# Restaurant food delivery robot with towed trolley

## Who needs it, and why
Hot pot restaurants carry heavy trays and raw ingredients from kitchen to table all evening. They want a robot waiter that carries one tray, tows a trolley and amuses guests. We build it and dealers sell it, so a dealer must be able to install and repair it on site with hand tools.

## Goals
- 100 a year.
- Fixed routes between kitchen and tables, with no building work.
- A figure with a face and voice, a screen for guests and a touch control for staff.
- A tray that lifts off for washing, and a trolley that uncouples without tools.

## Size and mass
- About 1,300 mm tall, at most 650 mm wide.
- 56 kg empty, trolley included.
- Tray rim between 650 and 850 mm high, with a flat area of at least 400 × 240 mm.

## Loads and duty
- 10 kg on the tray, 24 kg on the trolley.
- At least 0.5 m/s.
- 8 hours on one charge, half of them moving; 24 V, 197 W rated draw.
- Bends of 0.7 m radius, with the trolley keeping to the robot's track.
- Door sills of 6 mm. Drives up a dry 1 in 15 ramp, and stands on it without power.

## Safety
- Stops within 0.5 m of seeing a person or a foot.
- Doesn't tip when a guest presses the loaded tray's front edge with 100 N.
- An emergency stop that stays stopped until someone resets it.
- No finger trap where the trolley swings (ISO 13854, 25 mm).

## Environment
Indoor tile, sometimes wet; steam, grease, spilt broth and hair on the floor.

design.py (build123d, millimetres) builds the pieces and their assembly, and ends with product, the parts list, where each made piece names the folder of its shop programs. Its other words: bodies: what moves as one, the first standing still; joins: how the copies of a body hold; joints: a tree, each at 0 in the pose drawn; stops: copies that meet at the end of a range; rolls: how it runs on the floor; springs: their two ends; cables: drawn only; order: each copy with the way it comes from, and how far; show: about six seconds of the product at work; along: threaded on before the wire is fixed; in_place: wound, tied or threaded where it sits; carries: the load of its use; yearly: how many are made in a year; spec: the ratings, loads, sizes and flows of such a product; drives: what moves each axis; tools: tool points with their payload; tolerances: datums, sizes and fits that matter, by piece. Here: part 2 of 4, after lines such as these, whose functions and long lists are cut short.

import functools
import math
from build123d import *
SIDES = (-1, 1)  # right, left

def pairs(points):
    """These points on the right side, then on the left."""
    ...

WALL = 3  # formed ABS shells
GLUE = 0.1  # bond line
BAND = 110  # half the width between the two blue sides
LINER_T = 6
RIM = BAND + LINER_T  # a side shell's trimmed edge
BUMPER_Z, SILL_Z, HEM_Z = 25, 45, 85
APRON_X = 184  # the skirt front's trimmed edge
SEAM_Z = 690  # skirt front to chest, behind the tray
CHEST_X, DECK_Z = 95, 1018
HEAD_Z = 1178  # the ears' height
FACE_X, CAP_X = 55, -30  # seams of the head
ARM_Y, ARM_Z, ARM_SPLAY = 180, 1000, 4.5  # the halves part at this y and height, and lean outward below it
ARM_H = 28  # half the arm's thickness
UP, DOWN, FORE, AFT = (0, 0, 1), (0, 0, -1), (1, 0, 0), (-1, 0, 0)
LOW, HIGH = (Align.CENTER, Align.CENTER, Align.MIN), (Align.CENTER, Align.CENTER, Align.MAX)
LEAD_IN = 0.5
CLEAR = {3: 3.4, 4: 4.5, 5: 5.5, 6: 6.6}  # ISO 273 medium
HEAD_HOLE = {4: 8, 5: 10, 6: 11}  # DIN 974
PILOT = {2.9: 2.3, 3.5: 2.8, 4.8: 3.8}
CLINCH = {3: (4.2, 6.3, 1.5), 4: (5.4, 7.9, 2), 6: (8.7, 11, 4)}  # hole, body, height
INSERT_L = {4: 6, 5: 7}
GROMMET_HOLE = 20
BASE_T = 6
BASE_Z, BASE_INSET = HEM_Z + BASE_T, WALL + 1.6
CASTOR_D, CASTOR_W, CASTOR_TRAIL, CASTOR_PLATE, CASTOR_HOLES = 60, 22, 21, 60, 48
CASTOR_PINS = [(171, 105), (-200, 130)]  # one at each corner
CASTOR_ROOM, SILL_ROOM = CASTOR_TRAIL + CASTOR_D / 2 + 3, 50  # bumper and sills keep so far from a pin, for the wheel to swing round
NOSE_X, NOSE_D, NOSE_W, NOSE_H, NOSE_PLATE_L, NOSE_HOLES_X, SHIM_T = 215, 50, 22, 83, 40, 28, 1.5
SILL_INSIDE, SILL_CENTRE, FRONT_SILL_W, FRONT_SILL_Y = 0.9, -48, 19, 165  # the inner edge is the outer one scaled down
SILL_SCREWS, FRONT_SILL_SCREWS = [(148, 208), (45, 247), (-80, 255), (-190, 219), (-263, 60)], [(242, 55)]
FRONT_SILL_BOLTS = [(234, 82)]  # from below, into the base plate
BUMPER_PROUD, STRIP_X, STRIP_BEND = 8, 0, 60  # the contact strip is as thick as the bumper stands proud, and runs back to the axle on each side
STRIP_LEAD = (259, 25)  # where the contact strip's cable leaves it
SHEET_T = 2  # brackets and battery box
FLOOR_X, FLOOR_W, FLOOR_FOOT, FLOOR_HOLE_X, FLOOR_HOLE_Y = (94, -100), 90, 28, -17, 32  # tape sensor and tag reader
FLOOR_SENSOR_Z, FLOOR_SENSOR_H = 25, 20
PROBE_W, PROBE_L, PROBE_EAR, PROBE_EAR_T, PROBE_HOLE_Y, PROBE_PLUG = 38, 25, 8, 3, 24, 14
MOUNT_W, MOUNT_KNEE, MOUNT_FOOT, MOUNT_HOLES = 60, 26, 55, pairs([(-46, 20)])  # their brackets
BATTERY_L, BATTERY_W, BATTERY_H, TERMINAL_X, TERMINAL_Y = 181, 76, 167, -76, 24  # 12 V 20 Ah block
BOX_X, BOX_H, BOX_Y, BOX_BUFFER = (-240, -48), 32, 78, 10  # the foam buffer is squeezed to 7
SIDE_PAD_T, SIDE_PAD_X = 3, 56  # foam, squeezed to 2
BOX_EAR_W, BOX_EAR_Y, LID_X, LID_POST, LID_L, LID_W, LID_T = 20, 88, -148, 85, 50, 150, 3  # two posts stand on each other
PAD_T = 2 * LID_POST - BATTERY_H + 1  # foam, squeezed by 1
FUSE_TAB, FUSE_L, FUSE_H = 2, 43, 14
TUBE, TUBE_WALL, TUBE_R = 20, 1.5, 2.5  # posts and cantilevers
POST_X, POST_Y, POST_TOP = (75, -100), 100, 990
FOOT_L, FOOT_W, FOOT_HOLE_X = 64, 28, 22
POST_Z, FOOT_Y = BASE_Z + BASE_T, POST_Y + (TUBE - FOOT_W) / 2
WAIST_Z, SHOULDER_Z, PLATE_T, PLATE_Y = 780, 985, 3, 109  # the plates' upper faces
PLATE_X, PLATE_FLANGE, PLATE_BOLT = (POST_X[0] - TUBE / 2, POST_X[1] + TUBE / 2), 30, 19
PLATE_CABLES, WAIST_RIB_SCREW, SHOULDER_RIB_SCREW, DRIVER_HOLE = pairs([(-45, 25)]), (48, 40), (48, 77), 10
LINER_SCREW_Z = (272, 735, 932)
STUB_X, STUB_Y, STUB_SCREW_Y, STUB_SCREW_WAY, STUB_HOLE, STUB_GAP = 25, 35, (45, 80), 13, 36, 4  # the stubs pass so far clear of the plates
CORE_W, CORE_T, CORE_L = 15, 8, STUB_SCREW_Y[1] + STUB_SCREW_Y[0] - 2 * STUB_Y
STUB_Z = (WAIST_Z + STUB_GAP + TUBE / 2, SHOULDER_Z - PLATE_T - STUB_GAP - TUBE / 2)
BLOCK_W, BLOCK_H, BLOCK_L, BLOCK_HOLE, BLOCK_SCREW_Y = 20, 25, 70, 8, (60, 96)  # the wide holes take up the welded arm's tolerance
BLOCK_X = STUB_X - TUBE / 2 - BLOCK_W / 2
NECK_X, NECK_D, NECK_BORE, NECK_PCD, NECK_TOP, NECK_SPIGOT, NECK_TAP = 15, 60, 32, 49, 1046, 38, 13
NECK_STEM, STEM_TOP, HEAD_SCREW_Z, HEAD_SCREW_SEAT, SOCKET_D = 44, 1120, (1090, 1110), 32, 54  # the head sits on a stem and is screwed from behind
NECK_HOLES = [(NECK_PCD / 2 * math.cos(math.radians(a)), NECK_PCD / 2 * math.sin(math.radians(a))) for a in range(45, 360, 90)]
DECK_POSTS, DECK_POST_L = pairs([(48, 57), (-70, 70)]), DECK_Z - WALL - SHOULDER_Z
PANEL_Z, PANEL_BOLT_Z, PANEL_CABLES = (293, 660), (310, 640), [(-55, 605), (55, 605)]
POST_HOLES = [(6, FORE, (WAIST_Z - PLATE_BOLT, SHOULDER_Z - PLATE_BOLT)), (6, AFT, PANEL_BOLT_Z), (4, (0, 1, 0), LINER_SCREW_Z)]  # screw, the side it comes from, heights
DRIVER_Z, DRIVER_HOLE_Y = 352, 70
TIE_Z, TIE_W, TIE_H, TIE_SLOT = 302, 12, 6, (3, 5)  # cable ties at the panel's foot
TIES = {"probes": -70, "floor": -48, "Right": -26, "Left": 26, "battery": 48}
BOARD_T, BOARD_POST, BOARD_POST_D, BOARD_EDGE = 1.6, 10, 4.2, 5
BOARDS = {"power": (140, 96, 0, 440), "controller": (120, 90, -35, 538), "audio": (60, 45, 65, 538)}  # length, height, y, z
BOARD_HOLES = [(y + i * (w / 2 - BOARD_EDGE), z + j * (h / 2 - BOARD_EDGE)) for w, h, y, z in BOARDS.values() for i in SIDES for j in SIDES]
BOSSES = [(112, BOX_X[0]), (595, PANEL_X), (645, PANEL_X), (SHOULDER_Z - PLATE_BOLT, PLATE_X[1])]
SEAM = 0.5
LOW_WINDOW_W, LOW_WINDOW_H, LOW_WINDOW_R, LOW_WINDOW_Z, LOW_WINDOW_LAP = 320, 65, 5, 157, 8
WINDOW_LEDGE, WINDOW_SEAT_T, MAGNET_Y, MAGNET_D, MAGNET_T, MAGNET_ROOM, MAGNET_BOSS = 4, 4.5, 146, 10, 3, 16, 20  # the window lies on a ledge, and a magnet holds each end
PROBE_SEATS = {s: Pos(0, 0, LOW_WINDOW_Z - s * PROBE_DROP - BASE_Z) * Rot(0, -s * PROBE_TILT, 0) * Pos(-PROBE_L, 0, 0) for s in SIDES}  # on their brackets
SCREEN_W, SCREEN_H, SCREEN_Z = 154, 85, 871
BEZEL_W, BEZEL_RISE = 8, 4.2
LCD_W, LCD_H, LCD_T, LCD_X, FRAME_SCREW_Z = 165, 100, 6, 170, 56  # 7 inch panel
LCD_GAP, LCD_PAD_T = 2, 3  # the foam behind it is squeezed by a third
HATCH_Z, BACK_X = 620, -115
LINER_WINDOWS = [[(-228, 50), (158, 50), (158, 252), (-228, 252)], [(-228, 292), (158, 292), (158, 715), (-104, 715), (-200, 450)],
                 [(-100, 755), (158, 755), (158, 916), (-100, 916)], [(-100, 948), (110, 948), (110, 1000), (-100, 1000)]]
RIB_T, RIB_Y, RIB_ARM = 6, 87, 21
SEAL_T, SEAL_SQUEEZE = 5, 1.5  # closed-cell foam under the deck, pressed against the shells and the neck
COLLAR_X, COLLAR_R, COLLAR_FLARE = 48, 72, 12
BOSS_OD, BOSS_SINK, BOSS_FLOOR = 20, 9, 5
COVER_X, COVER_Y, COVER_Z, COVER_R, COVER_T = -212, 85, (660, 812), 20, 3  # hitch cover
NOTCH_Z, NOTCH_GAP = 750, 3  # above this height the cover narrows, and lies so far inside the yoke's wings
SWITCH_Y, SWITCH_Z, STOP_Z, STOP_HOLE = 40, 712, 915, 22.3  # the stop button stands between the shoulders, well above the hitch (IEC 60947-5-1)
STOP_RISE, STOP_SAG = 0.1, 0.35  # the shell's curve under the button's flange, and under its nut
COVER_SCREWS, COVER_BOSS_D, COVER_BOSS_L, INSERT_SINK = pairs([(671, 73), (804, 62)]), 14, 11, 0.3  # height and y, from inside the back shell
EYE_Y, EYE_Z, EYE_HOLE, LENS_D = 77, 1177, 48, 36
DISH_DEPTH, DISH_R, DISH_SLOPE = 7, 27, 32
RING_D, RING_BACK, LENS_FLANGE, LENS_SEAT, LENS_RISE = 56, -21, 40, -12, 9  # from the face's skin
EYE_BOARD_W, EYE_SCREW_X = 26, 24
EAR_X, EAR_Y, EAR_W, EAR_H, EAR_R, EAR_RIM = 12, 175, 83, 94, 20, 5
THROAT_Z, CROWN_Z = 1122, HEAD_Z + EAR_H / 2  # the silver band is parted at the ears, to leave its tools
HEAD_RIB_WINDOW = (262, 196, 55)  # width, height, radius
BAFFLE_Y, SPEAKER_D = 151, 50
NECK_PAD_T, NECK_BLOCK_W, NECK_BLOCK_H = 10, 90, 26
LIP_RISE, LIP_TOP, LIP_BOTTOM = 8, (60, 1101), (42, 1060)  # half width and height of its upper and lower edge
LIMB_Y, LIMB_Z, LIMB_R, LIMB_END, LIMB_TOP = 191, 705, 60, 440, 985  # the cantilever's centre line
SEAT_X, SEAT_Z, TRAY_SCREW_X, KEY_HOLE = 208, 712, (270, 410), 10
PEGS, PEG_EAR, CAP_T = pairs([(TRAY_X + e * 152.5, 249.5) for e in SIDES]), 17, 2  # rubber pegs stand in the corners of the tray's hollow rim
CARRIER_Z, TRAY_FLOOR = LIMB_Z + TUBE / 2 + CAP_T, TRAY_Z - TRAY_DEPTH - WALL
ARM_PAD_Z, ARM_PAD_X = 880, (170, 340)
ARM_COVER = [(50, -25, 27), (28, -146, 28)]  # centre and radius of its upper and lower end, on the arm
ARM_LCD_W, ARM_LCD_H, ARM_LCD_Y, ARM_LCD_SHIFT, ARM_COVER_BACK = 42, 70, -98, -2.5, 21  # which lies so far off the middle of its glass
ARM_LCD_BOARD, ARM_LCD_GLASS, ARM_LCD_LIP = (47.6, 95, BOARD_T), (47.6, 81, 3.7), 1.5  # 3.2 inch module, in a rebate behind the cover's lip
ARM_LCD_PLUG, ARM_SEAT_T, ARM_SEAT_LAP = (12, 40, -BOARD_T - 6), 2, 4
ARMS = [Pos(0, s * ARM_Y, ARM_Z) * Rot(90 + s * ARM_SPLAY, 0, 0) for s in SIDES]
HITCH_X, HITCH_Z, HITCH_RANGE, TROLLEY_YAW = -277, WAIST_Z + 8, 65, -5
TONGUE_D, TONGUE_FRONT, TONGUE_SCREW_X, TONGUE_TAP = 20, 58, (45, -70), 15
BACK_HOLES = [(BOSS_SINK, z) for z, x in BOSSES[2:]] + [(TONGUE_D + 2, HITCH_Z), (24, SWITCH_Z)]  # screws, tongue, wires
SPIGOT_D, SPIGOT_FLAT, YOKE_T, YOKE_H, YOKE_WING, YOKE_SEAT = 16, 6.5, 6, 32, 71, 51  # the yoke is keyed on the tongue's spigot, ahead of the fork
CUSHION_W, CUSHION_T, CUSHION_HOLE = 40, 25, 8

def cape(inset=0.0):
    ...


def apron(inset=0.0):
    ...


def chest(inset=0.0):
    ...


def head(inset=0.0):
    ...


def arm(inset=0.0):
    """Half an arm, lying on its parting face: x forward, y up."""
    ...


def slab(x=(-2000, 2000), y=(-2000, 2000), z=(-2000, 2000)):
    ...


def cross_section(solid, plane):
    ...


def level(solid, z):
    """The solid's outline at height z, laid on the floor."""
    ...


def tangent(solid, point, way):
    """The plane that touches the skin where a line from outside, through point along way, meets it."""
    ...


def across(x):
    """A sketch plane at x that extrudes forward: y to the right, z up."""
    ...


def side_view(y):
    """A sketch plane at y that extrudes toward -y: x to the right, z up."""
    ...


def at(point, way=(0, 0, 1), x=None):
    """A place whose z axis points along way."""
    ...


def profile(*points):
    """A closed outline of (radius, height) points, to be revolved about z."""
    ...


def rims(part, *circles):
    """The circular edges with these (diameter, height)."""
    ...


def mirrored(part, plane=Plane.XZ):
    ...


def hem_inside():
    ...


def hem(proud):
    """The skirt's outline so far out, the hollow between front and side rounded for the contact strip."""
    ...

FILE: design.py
def make_bumper():
    """The left half, set back in front for the contact strip; turned over, it is the right half."""
    with BuildPart() as bumper:
        with BuildSketch() as outline:
            add(hem(0))
            add(hem(BUMPER_PROUD) & slab(x=(-400, STRIP_X - 5)))
            add(hem_inside(), mode=Mode.SUBTRACT)
            add(Pos(-FRONT_SILL_W - 8, 0) * level(apron(), HEM_Z) & slab(y=(-BAND, BAND)), mode=Mode.SUBTRACT)
            Rectangle(2 * APRON_X, 2 * BAND, mode=Mode.SUBTRACT)
            with Locations(CASTOR_PINS):
                Circle(CASTOR_ROOM, mode=Mode.SUBTRACT)
            with Locations((NOSE_X, 0)):
                RectangleRounded(NOSE_D + 6, NOSE_W + 14, 5, mode=Mode.SUBTRACT)
            with Locations((0, GLUE)):
                Rectangle(800, 400, align=(Align.CENTER, Align.MAX), mode=Mode.SUBTRACT)
            fillet(outline.vertices().filter_by_position(Axis.X, STRIP_X - 6, STRIP_X - 4).sort_by(Axis.Y)[-2], 5)
            with Locations(SILL_SCREWS + FRONT_SILL_SCREWS):
                Circle(CLEAR[5] / 2, mode=Mode.SUBTRACT)
            with Locations(FRONT_SILL_BOLTS):
                Circle(HEAD_HOLE[6] / 2, mode=Mode.SUBTRACT)  # passes an M5 washer
        extrude(amount=SILL_Z - BUMPER_Z, dir=UP)
        with Locations(at((*STRIP_LEAD, (SILL_Z - BUMPER_Z) / 2), FORE)):
            Hole(2.5, 35)
    return bumper.part


def make_contact_strip():
    with BuildPart() as strip:
        with BuildSketch():
            add(hem(BUMPER_PROUD) & slab(x=(STRIP_X + 1, 400)))
            add(hem(0), mode=Mode.SUBTRACT)
        extrude(amount=SILL_Z - BUMPER_Z - 1, dir=UP)
    return strip.part


def make_castor_plate():
    with BuildPart() as plate:
        with BuildSketch():
            RectangleRounded(CASTOR_PLATE, CASTOR_PLATE, 5)
        extrude(amount=-3)
        with GridLocations(CASTOR_HOLES, CASTOR_HOLES, 2, 2):
            Hole(CLEAR[6] / 2)
        revolve(profile((0, -3), (15, -3), (19, -6.8), (7, -6.8), (7, -14.2), (9, -14.2), (8, -16), (0, -16)), Axis.Z)  # upper race and king pin
    return plate.part


def make_castor_fork():
    axle, inside = (-CASTOR_TRAIL, CASTOR_D / 2 - HEM_Z), CASTOR_W + 4
    with BuildPart() as fork:
        with BuildSketch(Plane.XZ):
            Polygon((20, -11), (-20, -11), (axle[0] - 8, axle[1]), (axle[0] + 6, axle[1] - 5), (20, -20), align=None)
            with Locations(axle):
                Circle(8)
        extrude(amount=inside / 2 + 2.5, both=True)
        with Locations((0, 0, -14)):
            Box(200, inside, 100, align=HIGH, mode=Mode.SUBTRACT)
        revolve(profile((0, -7), (19, -7), (20, -11), (0, -11)), Axis.Z)  # lower race
        Hole(7.05, 15)
        with Locations(at((axle[0], 0, axle[1]), (0, 1, 0))):
            Cylinder(3, inside + 12)
    return fork.part


def make_castor_wheel(d, w, axle):
    with BuildPart() as wheel:
        Cylinder(d / 2, w)
        fillet(wheel.edges().filter_by(GeomType.CIRCLE), 0.2 * w)
        with Locations((0, 0, -w / 2), (0, 0, w / 2)):
            Cylinder(0.37 * d, w / 2, mode=Mode.SUBTRACT)
        Cylinder(1.15 * axle, w + 3.6)
        Hole(axle / 2 + 0.05)
    return wheel.part


def nose_plate():
    with BuildSketch(mode=Mode.PRIVATE) as plate:
        RectangleRounded(NOSE_PLATE_L, CASTOR_PLATE, 5)
        with GridLocations(NOSE_HOLES_X, CASTOR_HOLES, 2, 2):
            Circle(CLEAR[6] / 2, mode=Mode.SUBTRACT)
    return plate.sketch.face()


def make_anti_tip_shim():
    with BuildPart() as shim:
        extrude(nose_plate(), SHIM_T)
    return shim.part


def make_anti_tip_fork():
    axle, inside = NOSE_D / 2 - NOSE_H, NOSE_W + 4
    with BuildPart() as fork:
        with BuildSketch(Plane.XZ):
            Polygon((NOSE_PLATE_L / 2, 0), (-NOSE_PLATE_L / 2, 0), (-7.9, axle), (7.9, axle), align=None)
            with Locations((0, axle)):
                Circle(8)
        extrude(amount=inside / 2 + 2.5, both=True)
        Box(200, inside, 200, mode=Mode.SUBTRACT)
        extrude(nose_plate(), -3)
        with Locations(at((0, 0, axle), (0, 1, 0))):
            Cylinder(3, inside + 10)
    return fork.part


def make_anti_tip_wheel():
    roller = 5
    with BuildPart() as wheel:
        Cylinder(NOSE_D / 2 - 1.4 * roller, NOSE_W - 2)
        Cylinder(7, NOSE_W + 3.6)
        with BuildSketch(Plane.XZ, mode=Mode.PRIVATE) as section, Locations((NOSE_D / 2 - roller, 0)):
            Circle(roller)
        for e in SIDES:
            with Locations((0, 0, e * (NOSE_W / 2 - roller))), PolarLocations(0, 5, 18 * e):
                add(Solid.revolve(section.sketch.face(), 50, Axis.Z))
        Hole(3.05)
    return wheel.part


def make_floor_bracket():
    """Hangs under the base plate; the sensor's face is x = 0."""
    with BuildPart() as bracket:
        with BuildSketch(Plane.XZ):
            with BuildLine():
                FilletPolyline((-FLOOR_FOOT, -SHEET_T / 2), (-SHEET_T / 2, -SHEET_T / 2), (-SHEET_T / 2, FLOOR_SENSOR_Z - HEM_Z), radius=1.5 * SHEET_T)
            trace(line_width=SHEET_T)
        extrude(amount=FLOOR_W / 2, both=True)
        with Locations(pairs([(FLOOR_HOLE_X, FLOOR_HOLE_Y)])):
            Hole(CLEAR[4] / 2)
        with Locations([at((0, s * FLOOR_HOLE_Y, FLOOR_SENSOR_Z + FLOOR_SENSOR_H / 2 - HEM_Z), FORE) for s in SIDES]):
            Hole(CLEAR[4] / 2)
    return bracket.part


def make_floor_sensor(depth, width):
    with BuildPart() as case:
        Box(depth, width, FLOOR_SENSOR_H, align=(Align.MIN, Align.CENTER, Align.CENTER))
        chamfer(case.edges(), 1)
        with Locations([at((0, s * FLOOR_HOLE_Y, 0), AFT) for s in SIDES]):
            Hole(2, 8)
    return case.part


def probe_bracket(seat):
    """Its head leans, so that the sensor looks along the seat's x. Origin on the base plate, under the lens."""
    knee, top = ((seat * Pos(-SHEET_T / 2, 0, z)).position for z in (-MOUNT_KNEE, PROBE_W / 2))
    with BuildPart() as bracket:
        with BuildSketch(Plane.XZ):
            with BuildLine():
                FilletPolyline((-MOUNT_FOOT, SHEET_T / 2), (knee.X, SHEET_T / 2), (knee.X, knee.Z), (top.X, top.Z), radius=1.5 * SHEET_T)
            trace(line_width=SHEET_T)
        extrude(amount=MOUNT_W / 2, both=True)
        with Locations(MOUNT_HOLES):
            Hole(CLEAR[4] / 2, 2 * SHEET_T)
        for d, ys in ((PROBE_PLUG + 4, [0]), (CLINCH[3][0], [s * PROBE_HOLE_Y for s in SIDES])):
            with Locations([seat * at((0, y, 0), FORE) for y in ys]):
                Hole(d / 2, 2 * SHEET_T)
    return bracket.part


def make_sensor_bracket():
    return probe_bracket(PROBE_SEATS[-1])


def make_raised_bracket():
    return probe_bracket(PROBE_SEATS[1])


def make_obstacle_sensor():
    """It looks along z, and is screwed on from the front by its two ears."""
    with BuildPart() as probe:
        with BuildSketch():
            RectangleRounded(PROBE_W, PROBE_W, 4)
        extrude(amount=PROBE_L)
        chamfer(probe.edges().group_by(Axis.Z)[-1], 1)
        with BuildSketch():
            SlotCenterToCenter(2 * PROBE_HOLE_Y, PROBE_EAR)
            with GridLocations(2 * PROBE_HOLE_Y, 0, 2, 1):
                Circle(CLEAR[3] / 2, mode=Mode.SUBTRACT)
        extrude(amount=PROBE_EAR_T)
        with BuildSketch(Plane.XY.offset(PROBE_L)):  # lens and emitters
            Circle(7)
            with GridLocations(25, 0, 2, 1):
                RectangleRounded(5, 20, 2)
        extrude(amount=-1, mode=Mode.SUBTRACT)
        Box(PROBE_PLUG, 5, 6, align=HIGH)
    return probe.part


def make_battery():
    with BuildPart() as battery:
        Box(BATTERY_L, BATTERY_W, BATTERY_H, align=LOW)
        fillet(battery.edges(), 3)
        with Locations([(TERMINAL_X, s * TERMINAL_Y, BATTERY_H) for s in SIDES]):
            Cylinder(6, 4, align=LOW)  # terminals with their M5 screws
    return battery.part


def make_battery_box():
    """Two end walls and four side tabs folded up from the floor; the ears between the tabs take the lid's posts."""
    (rear, front), half, r = BOX_X, SHEET_T / 2, 1.5 * SHEET_T
    with BuildPart() as box:
        with BuildSketch(Plane.XZ):
            with BuildLine():
                FilletPolyline((rear + half, BOX_H), (rear + half, half), (front - half, half), (front - half, BOX_H), radius=r)
            trace(line_width=SHEET_T)
        extrude(amount=BOX_Y - 2 * SHEET_T, both=True)
        for x0, x1 in ((rear + 12, LID_X - BOX_EAR_W), (LID_X + BOX_EAR_W, front - 10)):
            with BuildSketch(across(x0)):
                with BuildLine():
                    FilletPolyline((-BOX_Y - half, BOX_H), (-BOX_Y - half, half), (BOX_Y + half, half), (BOX_Y + half, BOX_H), radius=r)
                trace(line_width=SHEET_T)
            extrude(amount=x1 - x0, dir=FORE)
        with BuildSketch(), Locations((LID_X, 0)):
            SlotCenterToCenter(2 * BOX_EAR_Y, BOX_EAR_W, rotation=90)
        extrude(amount=SHEET_T)
        with Locations(pairs([(LID_X, BOX_EAR_Y)])):
            Hole(CLEAR[5] / 2)
        with Locations(at((rear, 0, BOSSES[0][0] - BASE_Z), AFT)):
            Hole(CLINCH[4][0] / 2, 2 * SHEET_T)
    return box.part


def make_battery_buffer():
    """Presses the batteries forward, and keeps them off the hatch's screw."""
    with BuildPart() as buffer:
        with BuildSketch():
            RectangleRounded(100, 20, 4)
            Circle(6, mode=Mode.SUBTRACT)
        extrude(amount=BOX_BUFFER)
    return buffer.part


def make_battery_side_pad():
    with BuildPart() as pad:
        with BuildSketch():
            RectangleRounded(40, 20, 4)
        extrude(amount=SIDE_PAD_T)
    return pad.part


def make_battery_lid():
    with BuildPart() as lid:
        with BuildSketch():
            RectangleRounded(LID_L, LID_W, 6)
            SlotCenterToCenter(2 * BOX_EAR_Y, BOX_EAR_W, rotation=90)
            with Locations(pairs([(0, BOX_EAR_Y)])):
                Circle(CLEAR[5] / 2, mode=Mode.SUBTRACT)
        extrude(amount=LID_T)
    return lid.part


def make_battery_pad():
    with BuildPart() as pad:
        with BuildSketch():
            RectangleRounded(LID_L - 20, LID_W - 30, 6)
        extrude(amount=PAD_T)
    return pad.part


def make_battery_fuse():
    """A capped holder in the link between the two blocks; origin in its fixing tab's hole."""
    with BuildPart() as holder:
        with Locations((0, FUSE_L, 0)):
            Box(30, FUSE_L - 9, FUSE_H, align=(Align.CENTER, Align.MAX, Align.MIN))
        fillet(holder.edges().filter_by(Axis.Y), 3)
        with BuildSketch(), Locations((0, 5)):
            SlotCenterToCenter(10, 13, rotation=90)
        extrude(amount=FUSE_TAB)
        Hole(CLEAR[5] / 2)
    return holder.part


def square_tube(size=TUBE, wall=TUBE_WALL):
    with BuildSketch(mode=Mode.PRIVATE) as tube:
        RectangleRounded(size, size, TUBE_R)
        RectangleRounded(size - 2 * wall, size - 2 * wall, TUBE_R - wall, mode=Mode.SUBTRACT)
    return tube.sketch.face()


def make_right_hand_post():
    """It stands front right and, turned round, rear left. Each screw's head passes one wall and bears on the other."""
    with BuildPart() as post:
        extrude(square_tube(), POST_TOP - POST_Z)
        for d, way, heights in POST_HOLES:
            with Locations([at((0, 0, z - POST_Z), way) * Pos(0, 0, TUBE / 2) for z in heights]):
                CounterBoreHole(CLEAR[d] / 2, HEAD_HOLE[d] / 2, TUBE / 2, TUBE + 1)
    return post.part


def make_left_hand_post():
    return mirrored(make_right_hand_post())


def make_post_foot():
    with BuildPart() as foot:
        with BuildSketch():
            RectangleRounded(FOOT_L, FOOT_W, 3)
            with GridLocations(2 * FOOT_HOLE_X, 0, 2, 1):
                Circle(CLEAR[6] / 2, mode=Mode.SUBTRACT)
        extrude(amount=BASE_T)
    return foot.part


def frame_plate(holes, rib_screw, upper=False):
    """A plate whose flanges are bolted between the posts; its upper face is z = 0."""
    (front, rear), half = PLATE_X, PLATE_T / 2
    with BuildPart() as plate:
        with BuildSketch(Plane.XZ):
            with BuildLine():
                FilletPolyline((rear + half, -PLATE_FLANGE), (rear + half, -half), (front - half, -half), (front - half, -PLATE_FLANGE), radius=1.75 * PLATE_T)
            trace(line_width=PLATE_T)
        extrude(amount=PLATE_Y, both=True)
        for d, points in [(CLEAR[6], pairs([(BLOCK_X, y) for y in BLOCK_SCREW_Y])), (CLINCH[4][0], pairs([rib_screw])), *holes]:
            with Locations(points):
                Hole(d / 2)
        with Locations([at((0, s * POST_Y, -PLATE_BOLT), FORE) for s in SIDES]):
            Hole(CLINCH[6][0] / 2, 200)
        if upper:
            with Locations(at((rear, 0, -PLATE_BOLT), AFT)):
                Hole(CLINCH[4][0] / 2, 2 * PLATE_T)
            with Locations([at((rear, s * y, STUB_Z[1] - SHOULDER_Z), AFT) for s in SIDES for y in STUB_SCREW_Y]):
                Hole(STUB_SCREW_WAY / 2, 2 * PLATE_T)  # the upper stubs' screws and their driver pass here
    return plate.part


def make_waist_plate():
    return frame_plate([(CLEAR[6], [(x, 0) for x in TONGUE_SCREW_X]), (GROMMET_HOLE, PLATE_CABLES)], WAIST_RIB_SCREW)


def make_shoulder_plate():
    """The waist rib's screws and their driver pass down through it."""
    return frame_plate([(NECK_SPIGOT + 0.3, [(NECK_X, 0)]), (CLEAR[5], [(NECK_X + x, y) for x, y in NECK_HOLES]), (CLEAR[4], DECK_POSTS),
                        (DRIVER_HOLE, pairs([WAIST_RIB_SCREW]))], SHOULDER_RIB_SCREW, upper=True)


def make_arm_block():
    """Stands on a frame plate and takes a stub on its side. It lies along z, and y points away from the plate."""
    with BuildPart() as block:
        Box(BLOCK_W, BLOCK_H, BLOCK_L, align=LOW)
        with Locations([at((0, STUB_GAP + TUBE / 2 - BLOCK_H / 2, y - STUB_Y), FORE) for y in STUB_SCREW_Y]):
            Hole(BLOCK_HOLE / 2, BLOCK_W)
        with Locations([at((0, 0, y - STUB_Y), (0, 1, 0)) for y in BLOCK_SCREW_Y]):
            Hole(3, BLOCK_H)
    return block.part


def make_neck_tube():
    length, top = NECK_TOP - SHOULDER_Z, STEM_TOP - SHOULDER_Z
    with BuildPart() as neck:
        revolve(profile((NECK_BORE / 2, -2.5), (NECK_SPIGOT / 2, -2.5), (NECK_SPIGOT / 2, 0), (NECK_D / 2, 0), (NECK_D / 2, length), (NECK_STEM / 2, length), (NECK_STEM / 2, top), (NECK_BORE / 2, top)), Axis.Z)
        chamfer(rims(neck, (NECK_SPIGOT, -2.5), (NECK_BORE, -2.5), (NECK_D, 0), (NECK_D, length), (NECK_STEM, top), (NECK_BORE, top)), LEAD_IN)
        with Locations(NECK_HOLES):
            Hole(2.5, NECK_TAP + 4)
        with Locations([at((-NECK_STEM / 2, 0, z - SHOULDER_Z), AFT) for z in HEAD_SCREW_Z]):
            Hole(2.5, NECK_STEM / 4)
    return neck.part


def make_panel():
    """Drawn as seen from the front: x is the robot's y, y its height."""
    with BuildPart() as panel:
        with BuildSketch():
            with Locations((0, sum(PANEL_Z) / 2)):
                RectangleRounded(2 * PLATE_Y, PANEL_Z[1] - PANEL_Z[0], 5)
            for d, points in ((CLINCH[6][0], [(s * POST_Y, z) for s in SIDES for z in PANEL_BOLT_Z]), (BOARD_POST_D, BOARD_HOLES), (GROMMET_HOLE, PANEL_CABLES),
                              (CLINCH[4][0], [(s * DRIVER_HOLE_Y, DRIVER_Z) for s in SIDES] + [(0, z) for z, x in BOSSES[1:3]])):
                with Locations(points):
                    Circle(d / 2, mode=Mode.SUBTRACT)
            with Locations([(y, TIE_Z) for y in TIES.values()]), GridLocations(TIE_W + TIE_SLOT[0], 0, 2, 1):
                Rectangle(*TIE_SLOT, mode=Mode.SUBTRACT)
        extrude(amount=PLATE_T)
    return panel.part


def make_cable_tie():
    """Closed round a bundle and the panel's web, whose face is x = 0."""
    with BuildPart() as tie:
        with BuildSketch() as loop:
            with Locations((PLATE_T, 0)):
                Rectangle(PLATE_T + TIE_H, TIE_W, align=(Align.MAX, Align.CENTER))
            fillet(loop.vertices().group_by(Axis.X)[0], 2)
            inside = loop.sketch
            offset(amount=1.2)
            add(inside, mode=Mode.SUBTRACT)
        extrude(amount=1.8, both=True)
        with Locations((-TIE_H, 0, 0)):
            Box(4.6, 6.4, 6.2, align=(Align.MAX, Align.CENTER, Align.CENTER))
    return tie.part


def bare_board(length, height):
    with BuildPart() as board:
        with BuildSketch():
            RectangleRounded(length, height, 3)
            with GridLocations(length - 2 * BOARD_EDGE, height - 2 * BOARD_EDGE, 2, 2):
                Circle(1.6, mode=Mode.SUBTRACT)
        extrude(amount=BOARD_T)
    return board.part


def make_power_board():
    return bare_board(*BOARDS["power"][:2])


def make_controller_board():
    return bare_board(*BOARDS["controller"][:2])


def make_audio_board():
    return bare_board(*BOARDS["audio"][:2])


def make_motor_driver():
    with BuildPart() as driver:
        with BuildSketch():
            RectangleRounded(2 * DRIVER_HOLE_Y + 12, 66, 3)
            with GridLocations(2 * DRIVER_HOLE_Y, 0, 2, 1):
                Circle(CLEAR[4] / 2, mode=Mode.SUBTRACT)
        extrude(amount=3)
        Box(2 * DRIVER_HOLE_Y - 14, 66, 26, align=LOW)
        with Locations((0, 0, 26)):
            with GridLocations(8, 0, 15, 1):
                Box(2, 40, 8, align=LOW)  # fins
            with GridLocations(56, 54, 2, 2):
                Box(42, 9, 8, align=LOW)  # plug-in terminals
    return driver.part


@functools.cache
def make_left_side_shell():
    with BuildPart() as shell:
        add(cape() & slab(y=(RIM + GLUE, 400), z=(HEM_Z + GLUE, 1100)))
        add(cape(WALL), mode=Mode.SUBTRACT)
        with BuildSketch(side_view(300)), Locations([(STUB_X, z) for z in STUB_Z]):
            Circle(STUB_HOLE / 2)
        extrude(amount=300, mode=Mode.SUBTRACT)
    return shell.part


def make_right_side_shell():
    return mirrored(make_left_side_shell())


def make_liner():
    """Closes a side shell toward the frame. Drawn as seen from the right: y is its height."""
    outline = side_view(RIM).to_local_coords(cross_section(cape(), side_view(RIM)))
    with BuildPart() as liner:
        with BuildSketch():
            add(outline & slab(y=(BASE_Z + SEAM, 1100)))
        extrude(amount=LINER_T, dir=UP)
        with BuildSketch() as windows:
            for corners in LINER_WINDOWS:
                Polygon(*corners, align=None)
            fillet(windows.vertices(), 15)
            with Locations([(x, z) for x in POST_X for z in LINER_SCREW_Z]):
                Circle(2.5)
        extrude(amount=LINER_T, mode=Mode.SUBTRACT)
    return liner.part


def make_skirt_front():
    with BuildPart() as shell:
        add(apron() & slab(x=(APRON_X + SEAM, 400), z=(SILL_Z + SEAM, SEAM_Z)))
        add(apron(WALL), mode=Mode.SUBTRACT)
        with BuildSketch(across(APRON_X)), Locations((0, LOW_WINDOW_Z)):
            RectangleRounded(LOW_WINDOW_W, LOW_WINDOW_H, LOW_WINDOW_R)
        extrude(amount=100, mode=Mode.SUBTRACT)
    return shell.part

def make_low_window():
    """It lies flush in the skirt. A suction cup draws it off its magnets, and the sensors are wiped or unscrewed through the opening."""
    with BuildPart() as window:
        with BuildSketch(across(APRON_X)), Locations((0, LOW_WINDOW_Z)):
            RectangleRounded(LOW_WINDOW_W - 2 * SEAM, LOW_WINDOW_H - 2 * SEAM, LOW_WINDOW_R - SEAM)
        extrude(amount=100)
        add(apron(), mode=Mode.INTERSECT)
        add(apron(WALL), mode=Mode.SUBTRACT)
    return window.part


@functools.cache
def magnet_seats():
    """On the low window's back; z points outward."""
    return [Location(tangent(apron(), (0, s * MAGNET_Y, LOW_WINDOW_Z), AFT)) * Pos(0, 0, -WALL - GLUE) for s in SIDES]


def make_window_seat():
    """Bonded inside the skirt, round the low window's opening."""
    y, z = LOW_WINDOW_W / 2 + LOW_WINDOW_LAP, LOW_WINDOW_H / 2 + LOW_WINDOW_LAP
    with BuildPart() as seat:
        add(apron(WALL + GLUE) & slab(x=(APRON_X, 400), y=(-y, y), z=(LOW_WINDOW_Z - z, LOW_WINDOW_Z + z)))
        add(apron(WALL + GLUE + WINDOW_SEAT_T), mode=Mode.SUBTRACT)
        with BuildSketch(across(APRON_X)), Locations((0, LOW_WINDOW_Z)):
            RectangleRounded(2 * (MAGNET_Y - MAGNET_BOSS), LOW_WINDOW_H - 2 * WINDOW_LEDGE, LOW_WINDOW_R)
        extrude(amount=100, mode=Mode.SUBTRACT)
        with Locations([place * Pos(0, 0, -1) for place in magnet_seats()]):
            Cylinder(MAGNET_BOSS / 2, 2 * MAGNET_T + 1, align=HIGH)
        with Locations(magnet_seats()):
            Hole(MAGNET_ROOM / 2, MAGNET_T + SEAM)
            Hole(MAGNET_D / 2 + GLUE, 2 * MAGNET_T + GLUE)
    return seat.part


def make_chest():
    with BuildPart() as shell:
        add(chest() & slab(x=(CHEST_X, 400), z=(SEAM_Z + SEAM, 1100)))
        add(chest(WALL), mode=Mode.SUBTRACT)
        with BuildSketch(across(CHEST_X)), Locations((0, SCREEN_Z)):
            RectangleRounded(SCREEN_W + BEZEL_W, SCREEN_H + BEZEL_W, 4.5)
        extrude(amount=200, mode=Mode.SUBTRACT)
    return shell.part


def make_seam_strap():
    """Bonded behind the seam of skirt front and chest."""
    with BuildPart() as strap:
        add(apron(WALL + GLUE) & slab(x=(204, 400), y=(-45, 45), z=(SEAM_Z - 20, SEAM_Z)))
        add(chest(WALL + GLUE) & slab(x=(204, 400), y=(-45, 45), z=(SEAM_Z, SEAM_Z + 20)))
    return strap.part


def chest_rib(z, screw):
    """Bonded into the chest; its two arms lie on a frame plate, and reach in to their screws."""
    outline, toe = level(chest(WALL + GLUE), z + RIB_T) & slab(x=(CHEST_X + 1, 400)), RIB_Y - screw[1] + 10
    with BuildPart() as rib:
        with BuildSketch() as plan:
            add(outline)
            with Locations((screw[0] - 10, 0)):
                Rectangle(CHEST_X - screw[0] + 20, 2 * RIB_Y, align=(Align.MIN, Align.CENTER))
            RectangleRounded(2 * (outline.bounding_box().max.X - 35), 2 * (RIB_Y - RIB_ARM), 15, mode=Mode.SUBTRACT)
            with Locations(pairs([(screw[0], RIB_Y - toe / 2)])):
                Rectangle(20, toe)
            fillet([v for v in plan.vertices() if any(abs(v.X - x) + abs(abs(v.Y) - y) < 1e-3 for x, y in ((CHEST_X + 1, RIB_Y), (screw[0] + 10, RIB_Y - RIB_ARM)))], 4)
            with Locations(pairs([screw])):
                Circle(CLEAR[4] / 2, mode=Mode.SUBTRACT)
        extrude(amount=RIB_T, dir=UP)
    return rib.part


def make_waist_rib():
    return chest_rib(WAIST_Z, WAIST_RIB_SCREW)


def make_shoulder_rib():
    return chest_rib(SHOULDER_Z, SHOULDER_RIB_SCREW)


def make_chest_window():
    y, z = SCREEN_W / 2 + 2.4, SCREEN_H / 2 + 2.4
    with BuildPart() as window:
        add(chest() & slab(x=(LCD_X, 400), y=(-y, y), z=(SCREEN_Z - z, SCREEN_Z + z)))
        add(chest(WALL), mode=Mode.SUBTRACT)
    return window.part


def make_bezel():
    with BuildPart() as bezel:
        with BuildSketch(across(LCD_X)), Locations((0, SCREEN_Z)):
            RectangleRounded(SCREEN_W + 2 * BEZEL_W, SCREEN_H + 2 * BEZEL_W, 9)
            RectangleRounded(SCREEN_W, SCREEN_H, 3, mode=Mode.SUBTRACT)
        extrude(amount=60)
        add(chest(-BEZEL_RISE), mode=Mode.INTERSECT)
        add(chest(-2 * GLUE), mode=Mode.SUBTRACT)
    return bezel.part


def make_display_frame():
    with BuildPart() as frame:
        with BuildSketch(across(LCD_X)), Locations((0, SCREEN_Z)):
            RectangleRounded(LCD_W + 7, LCD_H + 7, 3)
        extrude(amount=60)
        with BuildSketch(across(LCD_X + LCD_GAP + LCD_T + 2)), Locations((0, SCREEN_Z)):
            Rectangle(SCREEN_W, LCD_H + 10)
            Rectangle(SCREEN_W, SCREEN_H + 6, mode=Mode.SUBTRACT)
        add(extrude(amount=60, mode=Mode.PRIVATE) & chest(2 * WALL), mode=Mode.SUBTRACT)
        with BuildSketch(across(LCD_X)), Locations((0, SCREEN_Z)):
            SlotCenterToCenter(2 * FRAME_SCREW_Z, 10, rotation=90)
        extrude(amount=16)
        with BuildSketch(across(LCD_X)), Locations((0, SCREEN_Z)):
            Rectangle(SCREEN_W - 1, SCREEN_H + 1)
        extrude(amount=60, mode=Mode.SUBTRACT)
        add(chest(WALL + GLUE), mode=Mode.INTERSECT)
        with Locations((LCD_X, 0, SCREEN_Z)):
            Box(2 * (LCD_GAP + LCD_T), LCD_W + 1, LCD_H + 1, mode=Mode.SUBTRACT)
        with Locations([at((LCD_X, 0, SCREEN_Z + e * FRAME_SCREW_Z), AFT) for e in SIDES]):
            Hole(PILOT[3.5] / 2, 13)
    return frame.part


def make_chest_display():
    with BuildPart() as display:
        Box(LCD_W, LCD_H, LCD_T, align=LOW)
        with Locations((-50, 0)):
            Box(50, 70, 8, align=HIGH)  # its own controller and plug
    return display.part


def make_display_pad():
    with BuildPart() as pad:
        with BuildSketch():
            RectangleRounded(36, LCD_H - 10, 4)
        extrude(amount=LCD_PAD_T)
    return pad.part


def make_display_bracket():
    with BuildPart() as bracket:
        with BuildSketch():
            RectangleRounded(40, 2 * FRAME_SCREW_Z + 12, 5)
            with GridLocations(0, 2 * FRAME_SCREW_Z, 1, 2):
                Circle(2, mode=Mode.SUBTRACT)
        extrude(amount=SHEET_T)
    return bracket.part


def back_panel(z, holes):
    with BuildPart() as shell:
        add(cape() & slab(x=(-400, BACK_X), y=(SEAM - BAND, BAND - SEAM), z=z))
        add(cape(WALL), mode=Mode.SUBTRACT)
        for d, height in holes:
            with Locations(at((-200, 0, height), AFT)):
                Hole(d / 2, 120)
    return shell.part


def make_hatch():
    return back_panel((HEM_Z + SEAM, HATCH_Z), [(BOSS_SINK, z) for z, x in BOSSES[:2]])


@functools.cache
def cover_seats():
    """Where the hitch cover's screws leave the back shell; z points outward."""
    return [Location(tangent(cape(), (0, y, z), FORE)) for z, y in COVER_SCREWS]


@functools.cache
def stop_seat():
    return Location(tangent(cape(), (0, 0, STOP_Z), FORE).offset(STOP_RISE))


def make_back_shell():
    with BuildPart() as shell:
        add(back_panel((HATCH_Z + SEAM, 1100), BACK_HOLES))
        with Locations(cover_seats()):
            Hole(CLEAR[4] / 2, 2 * WALL)
        with Locations(stop_seat()):
            Hole(STOP_HOLE / 2, 2 * WALL)
    return shell.part


def shell_boss(z, x, skin=cape):
    """Bonded inside hatch, back shell or rear cap; the screw lies sunk at its foot."""
    with BuildPart() as boss:
        with BuildSketch(across(x)), Locations((0, z)):
            Circle(BOSS_OD / 2)
        extrude(amount=-100)
        add(skin(WALL + GLUE), mode=Mode.INTERSECT)
        with Locations(at((x - 100, 0, z), AFT)):
            CounterBoreHole(CLEAR[4] / 2, BOSS_SINK / 2, 100 - BOSS_FLOOR, 101)
    return boss.part


def make_low_hatch_boss():
    return shell_boss(*BOSSES[0])


def make_high_hatch_boss():
    return shell_boss(*BOSSES[1])


def make_low_back_boss():
    return shell_boss(*BOSSES[2])


def make_high_back_boss():
    return shell_boss(*BOSSES[3])


def cover_form(inset):
    with BuildPart() as form:
        add(slab((COVER_X + inset, -60), (inset - COVER_Y, COVER_Y - inset), (COVER_Z[0] + inset, COVER_Z[1] - inset)))
        fillet(form.edges(), COVER_R - inset)
        for s in SIDES:
            add(cushion_seat(s) * slab((-150, 150), (-100, 100), (-YOKE_T - NOTCH_GAP - inset, 100)) & slab(z=(NOTCH_Z - inset, 2000)), mode=Mode.SUBTRACT)
    return form.part


def make_hitch_cover():
    with BuildPart() as cover:
        add(cover_form(0))
        add(cover_form(COVER_T), mode=Mode.SUBTRACT)
        for seat in cover_seats():
            add(seat * Pos(0, 0, -1) * Solid.make_cylinder(COVER_BOSS_D / 2, COVER_BOSS_L + 1) & cover_form(1))
        add(cape(-GLUE), mode=Mode.SUBTRACT)
        with Locations(cover_seats()):
            Hole(2.5, INSERT_L[4] + 2)
        for d, y, z in ((TONGUE_D + 2, 0, HITCH_Z), (23, -SWITCH_Y, SWITCH_Z), (16.4, 0, SWITCH_Z), (16.4, SWITCH_Y, SWITCH_Z)):  # tongue, rocker switch, reset button, GX16 socket
            with Locations(at((COVER_X, y, z), AFT)):
                Hole(d / 2, 10)
        with Locations([cushion_seat(s) for s in SIDES]):
            Hole(CUSHION_HOLE / 2, YOKE_T + NOTCH_GAP + 2 * COVER_T)  # the buffers' leads
    return cover.part


def make_stop_button():
    with BuildPart() as body:
        revolve(profile((0, -13), (11, -13), (11, 0), (14.75, 0), (14.75, 10), (13.75, 11), (9.05, 11), (9.05, 5), (0, 5)), Axis.Z)
    return body.part


def make_stop_head():
    with BuildPart() as head:
        revolve(profile((0, 10), (9, 10), (9, 20), (20, 20), (20, 39), (0, 39)), Axis.Z)
        fillet(rims(head, (40, 39)), 9)
    return head.part


def make_stop_contacts():
    with BuildPart() as contacts:
        with Locations((0, 0, -13)):
            Box(29.5, 29.5, 6, align=HIGH)
        with Locations((0, 0, -19)):
            Box(20, 38, 28, align=HIGH)
    return contacts.part


def make_main_switch():
    with BuildPart() as body:
        revolve(profile((0, -17), (11.35, -17), (11.35, -9), (11.9, -COVER_T - 0.1), (11.35, -COVER_T - 0.1), (11.35, 0), (13, 0), (13, 1.2), (12, 2.2), (0, 2.2)), Axis.Z)
        Sphere(9.65, mode=Mode.SUBTRACT)
        with Locations([(0, e * 3.5, -17) for e in SIDES]):
            Box(6.3, 0.8, 8, align=HIGH)
    return body.part


def make_main_switch_rocker():
    with BuildPart() as rocker:
        Sphere(9.6)
        with Locations(Rot(10, 0, 0) * Pos(0, 0, -1)):
            Box(20, 20, 8, mode=Mode.INTERSECT)
    return rocker.part


def make_reset_button():
    with BuildPart() as body:
        revolve(profile((0, -26), (7, -26), (7, -15), (8, -15), (8, 0), (9, 0), (9, 1.2), (8.2, 2), (6.1, 2), (6.1, -3.1), (0, -3.1)), Axis.Z)
        with Locations([(e * 4, 0, -26) for e in SIDES]):
            Box(0.5, 2.8, 7, align=HIGH)
    return body.part


def make_reset_button_head():
    with BuildPart() as head:
        revolve(profile((0, -0.5), (6, -0.5), (6, 2.3), (0, 2.3)), Axis.Z)
        fillet(rims(head, (12, 2.3)), 0.25)
    return head.part


def make_charge_socket():
    """Its contacts lie sunk in the insulator, since the battery stands on them."""
    with BuildPart() as socket:
        revolve(profile((0, -7.5), (8, -7.5), (8, -2.5), (9.5, -2.5), (9.5, 0), (8, 0), (8, 11.5), (6.6, 11.5), (6.6, 2), (5.6, 2), (5.6, 11), (0, 11)), Axis.Z)
        with Locations((0, 0, 11)), PolarLocations(3.4, 3, 30):
            Hole(1.1, 9)
        with Locations((0, 0, -7.5)), PolarLocations(3.4, 3, 30):
            Cylinder(1, 4.5, align=HIGH)
    return socket.part


def deck_outline(grow):
    """The well between chest, liners and back shell, and the neck in it."""
    with BuildSketch(mode=Mode.PRIVATE) as outline:
        add(level(cape(WALL - grow), DECK_Z - WALL) & slab(x=(-400, CHEST_X + grow), y=(-BAND - grow, BAND + grow)))
        with Locations((NECK_X, 0)):
            Circle(NECK_D / 2 - grow, mode=Mode.SUBTRACT)
    return outline.sketch.face()


def make_deck():
    """It sheds what is spilt on it forward, over the chest."""
    with BuildPart() as deck:
        with BuildSketch():
            add(deck_outline(-SEAM))
            with Locations(DECK_POSTS):
                Circle(CLEAR[4] / 2, mode=Mode.SUBTRACT)
        extrude(amount=WALL, dir=UP)
    return deck.part


def make_deck_seal():
    with BuildPart() as seal:
        with BuildSketch():
            add(deck_outline(SEAL_SQUEEZE))
            with Locations(DECK_POSTS):
                Circle(4.5, mode=Mode.SUBTRACT)
        extrude(amount=SEAL_T, dir=UP)
    return seal.part


def make_collar():
    """A cone between deck and head, held by two lugs."""
    low, high = DECK_Z - 12, HEAD_Z - 110
    radius = lambda z: COLLAR_R + (z - DECK_Z) * math.tan(math.radians(COLLAR_FLARE))
    with BuildPart() as collar:
        with Locations((COLLAR_X, 0)):
            add(Solid.revolve(profile((radius(low) - WALL, low), (radius(low), low), (radius(high), high), (radius(high) - WALL, high)), 360, Axis.Z))
        add(head(-SEAM), mode=Mode.SUBTRACT)
        add(slab(x=(-200, CHEST_X), z=(0, DECK_Z)), mode=Mode.SUBTRACT)
        add(chest(-SEAM) & slab(x=(CHEST_X - 1, 400)), mode=Mode.SUBTRACT)
        with BuildSketch(Plane.XY.offset(DECK_Z)):
            with Locations([(x, y * 1.1) for x, y in DECK_POSTS if x > 0]):
                RectangleRounded(24, 30, 6)
            with Locations((COLLAR_X, 0)):
                Circle(COLLAR_R - 1, mode=Mode.INTERSECT)
            with Locations([(x, y) for x, y in DECK_POSTS if x > 0]):
                Circle(CLEAR[4] / 2, mode=Mode.SUBTRACT)
        extrude(amount=WALL)
    return collar.part


@functools.cache
def eyes():
    right = tangent(head(), (0, -EYE_Y, EYE_Z), AFT)
    return [Location(right), at((right.origin.X, EYE_Y, EYE_Z), (right.z_dir.X, -right.z_dir.Y, right.z_dir.Z), (-right.x_dir.X, right.x_dir.Y, 0))]


def face_form(inset):
    """The head with its two eye dishes."""
    floor, r = -DISH_DEPTH - inset, DISH_R + inset * math.tan(math.radians(DISH_SLOPE / 2))
    with BuildPart() as form:
        add(head(inset) & slab(x=(FACE_X - 20, 400)))
        with Locations(eyes()):
            add(Solid.revolve(profile((0, floor), (r, floor), (r + 16 / math.tan(math.radians(DISH_SLOPE)), floor + 16), (0, floor + 16)), 360, Axis.Z), mode=Mode.SUBTRACT)
        brims = [e for f in form.faces().filter_by(GeomType.CONE) for e in f.edges() if e.geom_type == GeomType.BSPLINE]
        fillet(brims, 14 - inset)
    return form.part


def make_face_shell():
    with BuildPart() as shell:
        add(face_form(0) & slab(x=(FACE_X + GLUE, 400)))
        add(face_form(WALL), mode=Mode.SUBTRACT)
        with Locations(eyes()):
            Hole(EYE_HOLE / 2, 20)
    return shell.part


def make_rear_cap():
    with BuildPart() as shell:
        add(head() & slab(x=(-400, CAP_X - GLUE)))
        add(head(WALL), mode=Mode.SUBTRACT)
        with Locations(at((-100, 0, HEAD_Z), AFT)):
            Hole(BOSS_SINK / 2, 20)
    return shell.part


def make_cap_boss():
    return shell_boss(HEAD_Z, CAP_X - RIB_T / 2, head)


def make_crown():
    """The silver middle of the head, above the ears."""
    with BuildPart() as shell:
        add(head() & slab(x=(CAP_X + GLUE, FACE_X - GLUE), z=(CROWN_Z + GLUE, 1400)))
        add(head(WALL), mode=Mode.SUBTRACT)
    return shell.part


def make_throat():
    """The silver middle of the head, below the ears."""
    with BuildPart() as shell:
        add(head() & slab(x=(CAP_X + GLUE, FACE_X - GLUE), z=(1000, THROAT_Z - GLUE)))
        add(head(WALL), mode=Mode.SUBTRACT)
        with Locations((NECK_X, 0, NECK_TOP)):
            Hole(NECK_D / 2 + 2.5, 20)
    return shell.part


def make_neck_block():
    """Bonded into the throat and between the two ribs; its socket slides over the neck tube's stem."""
    length, middle = FACE_X - CAP_X - RIB_T - 2 * GLUE, (CAP_X + FACE_X) / 2
    with BuildPart() as block:
        with Locations((middle, 0, NECK_TOP)):
            Box(length, NECK_BLOCK_W, NECK_BLOCK_H, align=LOW)
        with BuildSketch(Plane.XY.offset(NECK_TOP + NECK_PAD_T)), Locations((middle, 0)):
            RectangleRounded(length - 10, NECK_BLOCK_W - 10, 6)
        extrude(amount=NECK_BLOCK_H, mode=Mode.SUBTRACT)
        add(head(WALL + GLUE), mode=Mode.INTERSECT)
        with Locations(at((NECK_X, 0, NECK_TOP), DOWN)):
            Cylinder(NECK_D / 2 + 2, NECK_PAD_T, align=HIGH)
        with BuildSketch(Plane.XY.offset(NECK_TOP + NECK_PAD_T)), Locations((NECK_X, 0)):
            Circle(SOCKET_D / 2)
            Rectangle(HEAD_SCREW_SEAT, 14, align=(Align.MAX, Align.CENTER))
        extrude(amount=STEM_TOP - NECK_TOP - NECK_PAD_T)
        with Locations(at((NECK_X, 0, NECK_TOP), DOWN)):
            CounterSinkHole(NECK_STEM / 2 + 0.2, NECK_STEM / 2 + 1.2, 100, 90)
        with Locations([at((NECK_X - HEAD_SCREW_SEAT, 0, z), AFT) for z in HEAD_SCREW_Z]):
            Hole(CLEAR[5] / 2, HEAD_SCREW_SEAT / 2)
    return block.part


def head_rib(x, bar=0):
    """Straddles a seam of the head, and fits the skin at x. Drawn as seen from the front, about the ears' height."""
    outline = across(x).shift_origin((x, 0, HEAD_Z)).to_local_coords(cross_section(head(WALL), across(x)))
    with BuildPart() as rib:
        with BuildSketch() as plan:
            add(outline & slab(x=(GLUE - BAFFLE_Y, BAFFLE_Y - GLUE)))
            RectangleRounded(*HEAD_RIB_WINDOW, mode=Mode.SUBTRACT)
            if bar:
                Rectangle(HEAD_RIB_WINDOW[0] + 2, bar)
                fillet([v for v in plan.vertices() if abs(abs(v.Y) - bar / 2) < 1e-3], 4)
                Circle(2.5, mode=Mode.SUBTRACT)
        extrude(amount=RIB_T, dir=UP)
    return rib.part


def make_front_head_rib():
    return head_rib(FACE_X + RIB_T / 2)


def make_rear_head_rib():
    return head_rib(CAP_X - RIB_T / 2, bar=24)


def make_right_ear():
    """Lies between crown and throat, on both ribs. The speaker is bonded to its back, behind the black panel."""
    height, baffle = EAR_Y - BAFFLE_Y, side_view(-BAFFLE_Y).shift_origin((EAR_X, -BAFFLE_Y, HEAD_Z))
    with BuildPart() as ear:
        with BuildSketch(baffle):
            RectangleRounded(EAR_W, EAR_H, EAR_R)
        extrude(amount=height)
        fillet(ear.edges().group_by(Axis.Y)[0], 2.5)
        add(head() & slab(x=(CAP_X + GLUE, FACE_X - GLUE), y=(-400, -BAFFLE_Y), z=(THROAT_Z, CROWN_Z)))
        for step, depth in ((0, 3), (3, height - 4)):
            with BuildSketch(baffle.offset(height)):
                RectangleRounded(EAR_W - 2 * (EAR_RIM + step), EAR_H - 2 * (EAR_RIM + step), EAR_R - EAR_RIM - step)
            extrude(amount=-depth, mode=Mode.SUBTRACT)
        with Locations(baffle):
            Hole(SPEAKER_D / 2 - 3, 10)
            for place, count in ((Pos(0, -EAR_H / 2, height - 6.5), 3), (Pos(-EAR_W / 2, 0, height - 6.5) * Rot(0, 0, 90), 4)):  # sound slots underneath and behind
                with Locations(place), GridLocations(14, 0, count, 1):
                    Box(12, 20, 7, mode=Mode.SUBTRACT)
    return ear.part


def make_left_ear():
    return mirrored(make_right_ear())


def make_ear_panel():
    with BuildPart() as panel:
        with BuildSketch():
            RectangleRounded(EAR_W - 2 * EAR_RIM - 0.6, EAR_H - 2 * EAR_RIM - 0.6, EAR_R - EAR_RIM - 0.3)
        extrude(amount=6)
        fillet(panel.edges().group_by(Axis.Z)[-1], 3)
    return panel.part


def make_speaker():
    with BuildPart() as speaker:
        revolve(profile((0, -16), (12.5, -16), (12.5, -8.5), (20, -8.5), (21.7, -1.5), (SPEAKER_D / 2, -1.5), (SPEAKER_D / 2, 0), (21, 0), (9, -7), (0, -5)), Axis.Z)
    return speaker.part


def make_lip():
    (top_y, top), (bottom_y, bottom) = LIP_TOP, LIP_BOTTOM
    with BuildPart() as lip:
        with BuildSketch(across(130)) as outline:
            with BuildLine():
                ThreePointArc((-top_y, top + 3), (0, top - 1), (top_y, top + 3))
                Polyline((top_y, top + 3), (bottom_y, bottom), (-bottom_y, bottom), (-top_y, top + 3))
            make_face()
            fillet(outline.vertices(), 5)
        extrude(amount=80, dir=FORE)
        add(Pos(LIP_RISE, 0, -1) * head(), mode=Mode.INTERSECT)
        add(head(-GLUE), mode=Mode.SUBTRACT)
        with BuildSketch(across(130), mode=Mode.PRIVATE) as smile:
            SlotArc(Edge.make_three_point_arc((8 - top_y, top - 5), (0, top - 10), (top_y - 8, top - 5)), 2.5)
        add(Solid.extrude(smile.sketch.face(), (80, 0, 0)) - Pos(LIP_RISE - 2.5, 0, -1) * head(), mode=Mode.SUBTRACT)
    return lip.part


def make_eye_ring():
    seat = -DISH_DEPTH - WALL - GLUE
    with BuildPart() as ring:
        revolve(profile((LENS_FLANGE / 2 + 0.2, RING_BACK), (RING_D / 2 - 0.5, RING_BACK), (RING_D / 2 - 0.5, seat), (EYE_HOLE / 2 - 0.3, seat), (EYE_HOLE / 2 - 0.3, -DISH_DEPTH - 0.5),
                        (EYE_HOLE / 2 - 1.3, -DISH_DEPTH - 0.5), (LENS_D / 2 + 0.3, LENS_SEAT + 1.5), (LENS_D / 2 + 0.3, LENS_SEAT), (LENS_FLANGE / 2 + 0.2, LENS_SEAT)), Axis.Z)
        with Locations([(e * EYE_SCREW_X, 0, RING_BACK) for e in SIDES]):
            Hole(PILOT[2.9] / 2, 9.5)
    return ring.part


def make_lens():
    with BuildPart() as lens:
        with BuildSketch(Plane.XZ):
            with BuildLine():
                Polyline((0, 2 + LENS_RISE), (0, -2), (LENS_FLANGE / 2 - 0.1, -2), (LENS_FLANGE / 2 - 0.1, 0), (LENS_D / 2, 0), (LENS_D / 2, 2))
                TangentArc((0, 2 + LENS_RISE), (LENS_D / 2, 2), tangent=(1, 0))
            make_face()
        revolve(axis=Axis.Z)
    return lens.part


def make_eye_board():
    with BuildPart() as board:
        with BuildSketch():
            RectangleRounded(RING_D, EYE_BOARD_W, 3)
            with GridLocations(2 * EYE_SCREW_X, 0, 2, 1):
                Circle(1.6, mode=Mode.SUBTRACT)
        extrude(amount=BOARD_T)
    return board.part


def on_arm(x, y, z):
    """A point of the left arm, in that arm's own coordinates."""
    return (ARMS[1].inverse() * Pos(x, y, z)).position


def arm_wall(z):
    """How far out the inside of an arm's inner wall lies at this height."""
    return ARM_Y + (ARM_Z - z) * math.tan(math.radians(ARM_SPLAY)) - (ARM_H - WALL) / math.cos(math.radians(ARM_SPLAY))


def arm_seat(inset=0.0):
    """What is cut off the forearm where the tray lies on it."""
    with BuildSketch(mode=Mode.PRIVATE) as seat, Locations((SEAT_X + inset, SEAT_Z - ARM_Z - 1 + inset)):
        RectangleRounded(280, 46, 5 - inset, align=(Align.MIN, Align.MIN))
    return seat.sketch.face()


def arm_stub_holes():
    return [Face(Wire.make_circle(STUB_HOLE / 2 - 1, Plane((STUB_X, on_arm(STUB_X, arm_wall(z), z).Y, 0)))) for z in STUB_Z]


@functools.cache
def arm_half():
    with BuildPart() as shell:
        add(arm() & slab(z=(0.9 * GLUE, 100)))
        add(arm(WALL), mode=Mode.SUBTRACT)
        extrude(arm_seat(), 100, mode=Mode.SUBTRACT)
    return shell.part


def arm_cover_outline(grow):
    (x0, y0, r0), (x1, y1, r1) = ARM_COVER
    with BuildSketch(mode=Mode.PRIVATE) as outline:
        along_x, along_y = Vector(x0 - x1, y0 - y1).normalized().X, Vector(x0 - x1, y0 - y1).normalized().Y
        corners = [(x + e * (r + grow) * along_y + f * (r - 8 + grow) * along_x, y - e * (r + grow) * along_x + f * (r - 8 + grow) * along_y)
                   for x, y, r, e, f in ((x1, y1, r1, -1, -1), (x1, y1, r1, 1, -1), (x0, y0, r0, 1, 1), (x0, y0, r0, -1, 1))]
        Polygon(*corners, align=None)
        fillet(outline.vertices(), 17 + grow)
    return outline.sketch.face()


def arm_lcd_place():
    (x0, y0, _), (x1, y1, _) = ARM_COVER
    return Pos(x1 + (x0 - x1) * (ARM_LCD_Y - y1) / (y0 - y1), ARM_LCD_Y, ARM_H - ARM_LCD_LIP - ARM_LCD_GLASS[2]) * Rot(0, 0, -math.degrees(math.atan2(x0 - x1, y0 - y1)))


def make_right_arm_outer():
    with BuildPart() as shell:
        add(arm_half())
        extrude(arm_cover_outline(0.3), 100, dir=UP, mode=Mode.SUBTRACT)
    return shell.part


def make_left_arm_outer():
    return mirrored(arm_half(), Plane.XY)


@functools.cache
def make_left_arm_inner():
    with BuildPart() as shell:
        add(arm_half())
        extrude(arm_stub_holes(), 100, mode=Mode.SUBTRACT)
        with Locations([ARMS[1].inverse() * Pos(x, LIMB_Y, LIMB_Z - 25) for x in TRAY_SCREW_X]):
            Hole(KEY_HOLE / 2, 20)  # for the tray's screws and their key
    return shell.part


def make_right_arm_inner():
    return mirrored(make_left_arm_inner(), Plane.XY)


@functools.cache
def make_left_forearm_cap():
    """Closes the forearm under the tray, and lies on the cantilever."""
    half = Solid.extrude(arm_seat(GLUE), (0, 0, 100)) & arm()
    with BuildPart() as cap:
        add(ARMS[1] * half)
        add(ARMS[1] * half.mirror(Plane.XY))
        add(slab(x=(SEAT_X + 2 * WALL, 600), z=(CARRIER_Z, 800)), mode=Mode.SUBTRACT)
        add(slab(x=(0, LIMB_END + 1), y=(LIMB_Y - TUBE / 2 - SEAM, LIMB_Y + TUBE / 2 + SEAM), z=(0, CARRIER_Z - CAP_T)), mode=Mode.SUBTRACT)
        with Locations([(x, LIMB_Y, CARRIER_Z) for x in TRAY_SCREW_X]):
            Hole(CLEAR[5] / 2, 2 * CAP_T)
    return cap.part


def make_right_forearm_cap():
    return mirrored(make_left_forearm_cap())


def make_arm_cover():
    """Lies flush in the right arm on adhesive tape, and lifts out with the screen."""
    with BuildPart() as cover:
        add(Solid.extrude(Pos(0, 0, ARM_COVER_BACK) * arm_cover_outline(0), (0, 0, 20)) & arm())
        with Locations(arm_lcd_place()):
            for (w, h, _), top in ((ARM_LCD_BOARD, SEAM), (ARM_LCD_GLASS, ARM_LCD_GLASS[2] + GLUE)):
                with Locations((0, 0, top)):
                    Box(w + SEAM, h + SEAM, 20, align=HIGH, mode=Mode.SUBTRACT)
            with Locations((0, ARM_LCD_SHIFT)):
                Box(ARM_LCD_W + SEAM, ARM_LCD_H + SEAM, 40, mode=Mode.SUBTRACT)
    return cover.part


def make_arm_cover_seat():
    """Bonded inside the shell, round the cover's opening."""
    with BuildPart() as seat:
        add(Solid.extrude(Pos(0, 0, ARM_COVER_BACK - ARM_SEAT_T) * arm_cover_outline(ARM_SEAT_LAP), (0, 0, 20)) & slab(y=(-400, -42)) & arm(WALL + GLUE))
        extrude(Pos(0, 0, ARM_COVER_BACK - GLUE) * arm_cover_outline(0.3), 20, dir=UP, mode=Mode.SUBTRACT)
        with Locations(arm_lcd_place()):
            Box(ARM_LCD_BOARD[0] + 1, ARM_LCD_BOARD[1] + 1, 40, mode=Mode.SUBTRACT)
    return seat.part


def make_arm_display():
    with BuildPart() as display:
        Box(*ARM_LCD_GLASS, align=LOW)
        Box(*ARM_LCD_BOARD, align=HIGH)
        with Locations(ARM_LCD_PLUG):
            Box(13, 8, -ARM_LCD_PLUG[2], align=LOW)  # its socket
    return display.part


def make_cantilever():
    """Origin at its upper end."""
    drop, reach = LIMB_Z - LIMB_TOP, LIMB_END - STUB_X
    with BuildPart() as tube:
        with BuildLine(Plane.XZ) as centre:
            FilletPolyline((0, 0), (0, drop), (reach, drop), radius=LIMB_R)
        sweep(square_tube(), centre.line)
        with Locations([at((x - STUB_X, 0, drop - TUBE / 2), DOWN) for x in TRAY_SCREW_X]):
            CounterBoreHole(CLEAR[5] / 2, HEAD_HOLE[5] / 2, TUBE / 2, TUBE + 1)
    return tube.part


def make_stub():
    """Runs from the cantilever's side, along z, into the body."""
    with BuildPart() as stub:
        extrude(square_tube(), LIMB_Y - TUBE / 2 - STUB_Y)
        with Locations([at((0, TUBE / 2, LIMB_Y - TUBE / 2 - y), (0, 1, 0)) for y in STUB_SCREW_Y]):
            Hole(CLEAR[6] / 2, TUBE / 2)
    return stub.part


def make_stub_core():
    """A tapped bar inside the stub's drilled wall. Two screws hold it in place while it is welded in, flush with the tube's mouth."""
    with BuildPart() as core:
        Box(CORE_W, CORE_T, CORE_L, align=LOW)
        with Locations([at((0, 0, y - STUB_Y), (0, 1, 0)) for y in STUB_SCREW_Y]):
            Hole(3, CORE_T)
    return core.part


def arm_pad(z, length, height):
    """A wedge between the cantilever and the leaning wall of the arm."""
    thick = lambda dz: LIMB_Y - TUBE / 2 - arm_wall(z + dz) - GLUE
    with BuildPart() as pad:
        with BuildSketch(Plane.YZ):
            Polygon((0, -height / 2), (thick(-height / 2), -height / 2), (thick(height / 2), height / 2), (0, height / 2), align=None)
        extrude(amount=length / 2, both=True)
    return pad.part


def make_upper_arm_pad():
    return arm_pad(ARM_PAD_Z, 14, 40)


def make_forearm_pad():
    return arm_pad(LIMB_Z - 1, 40, 12)
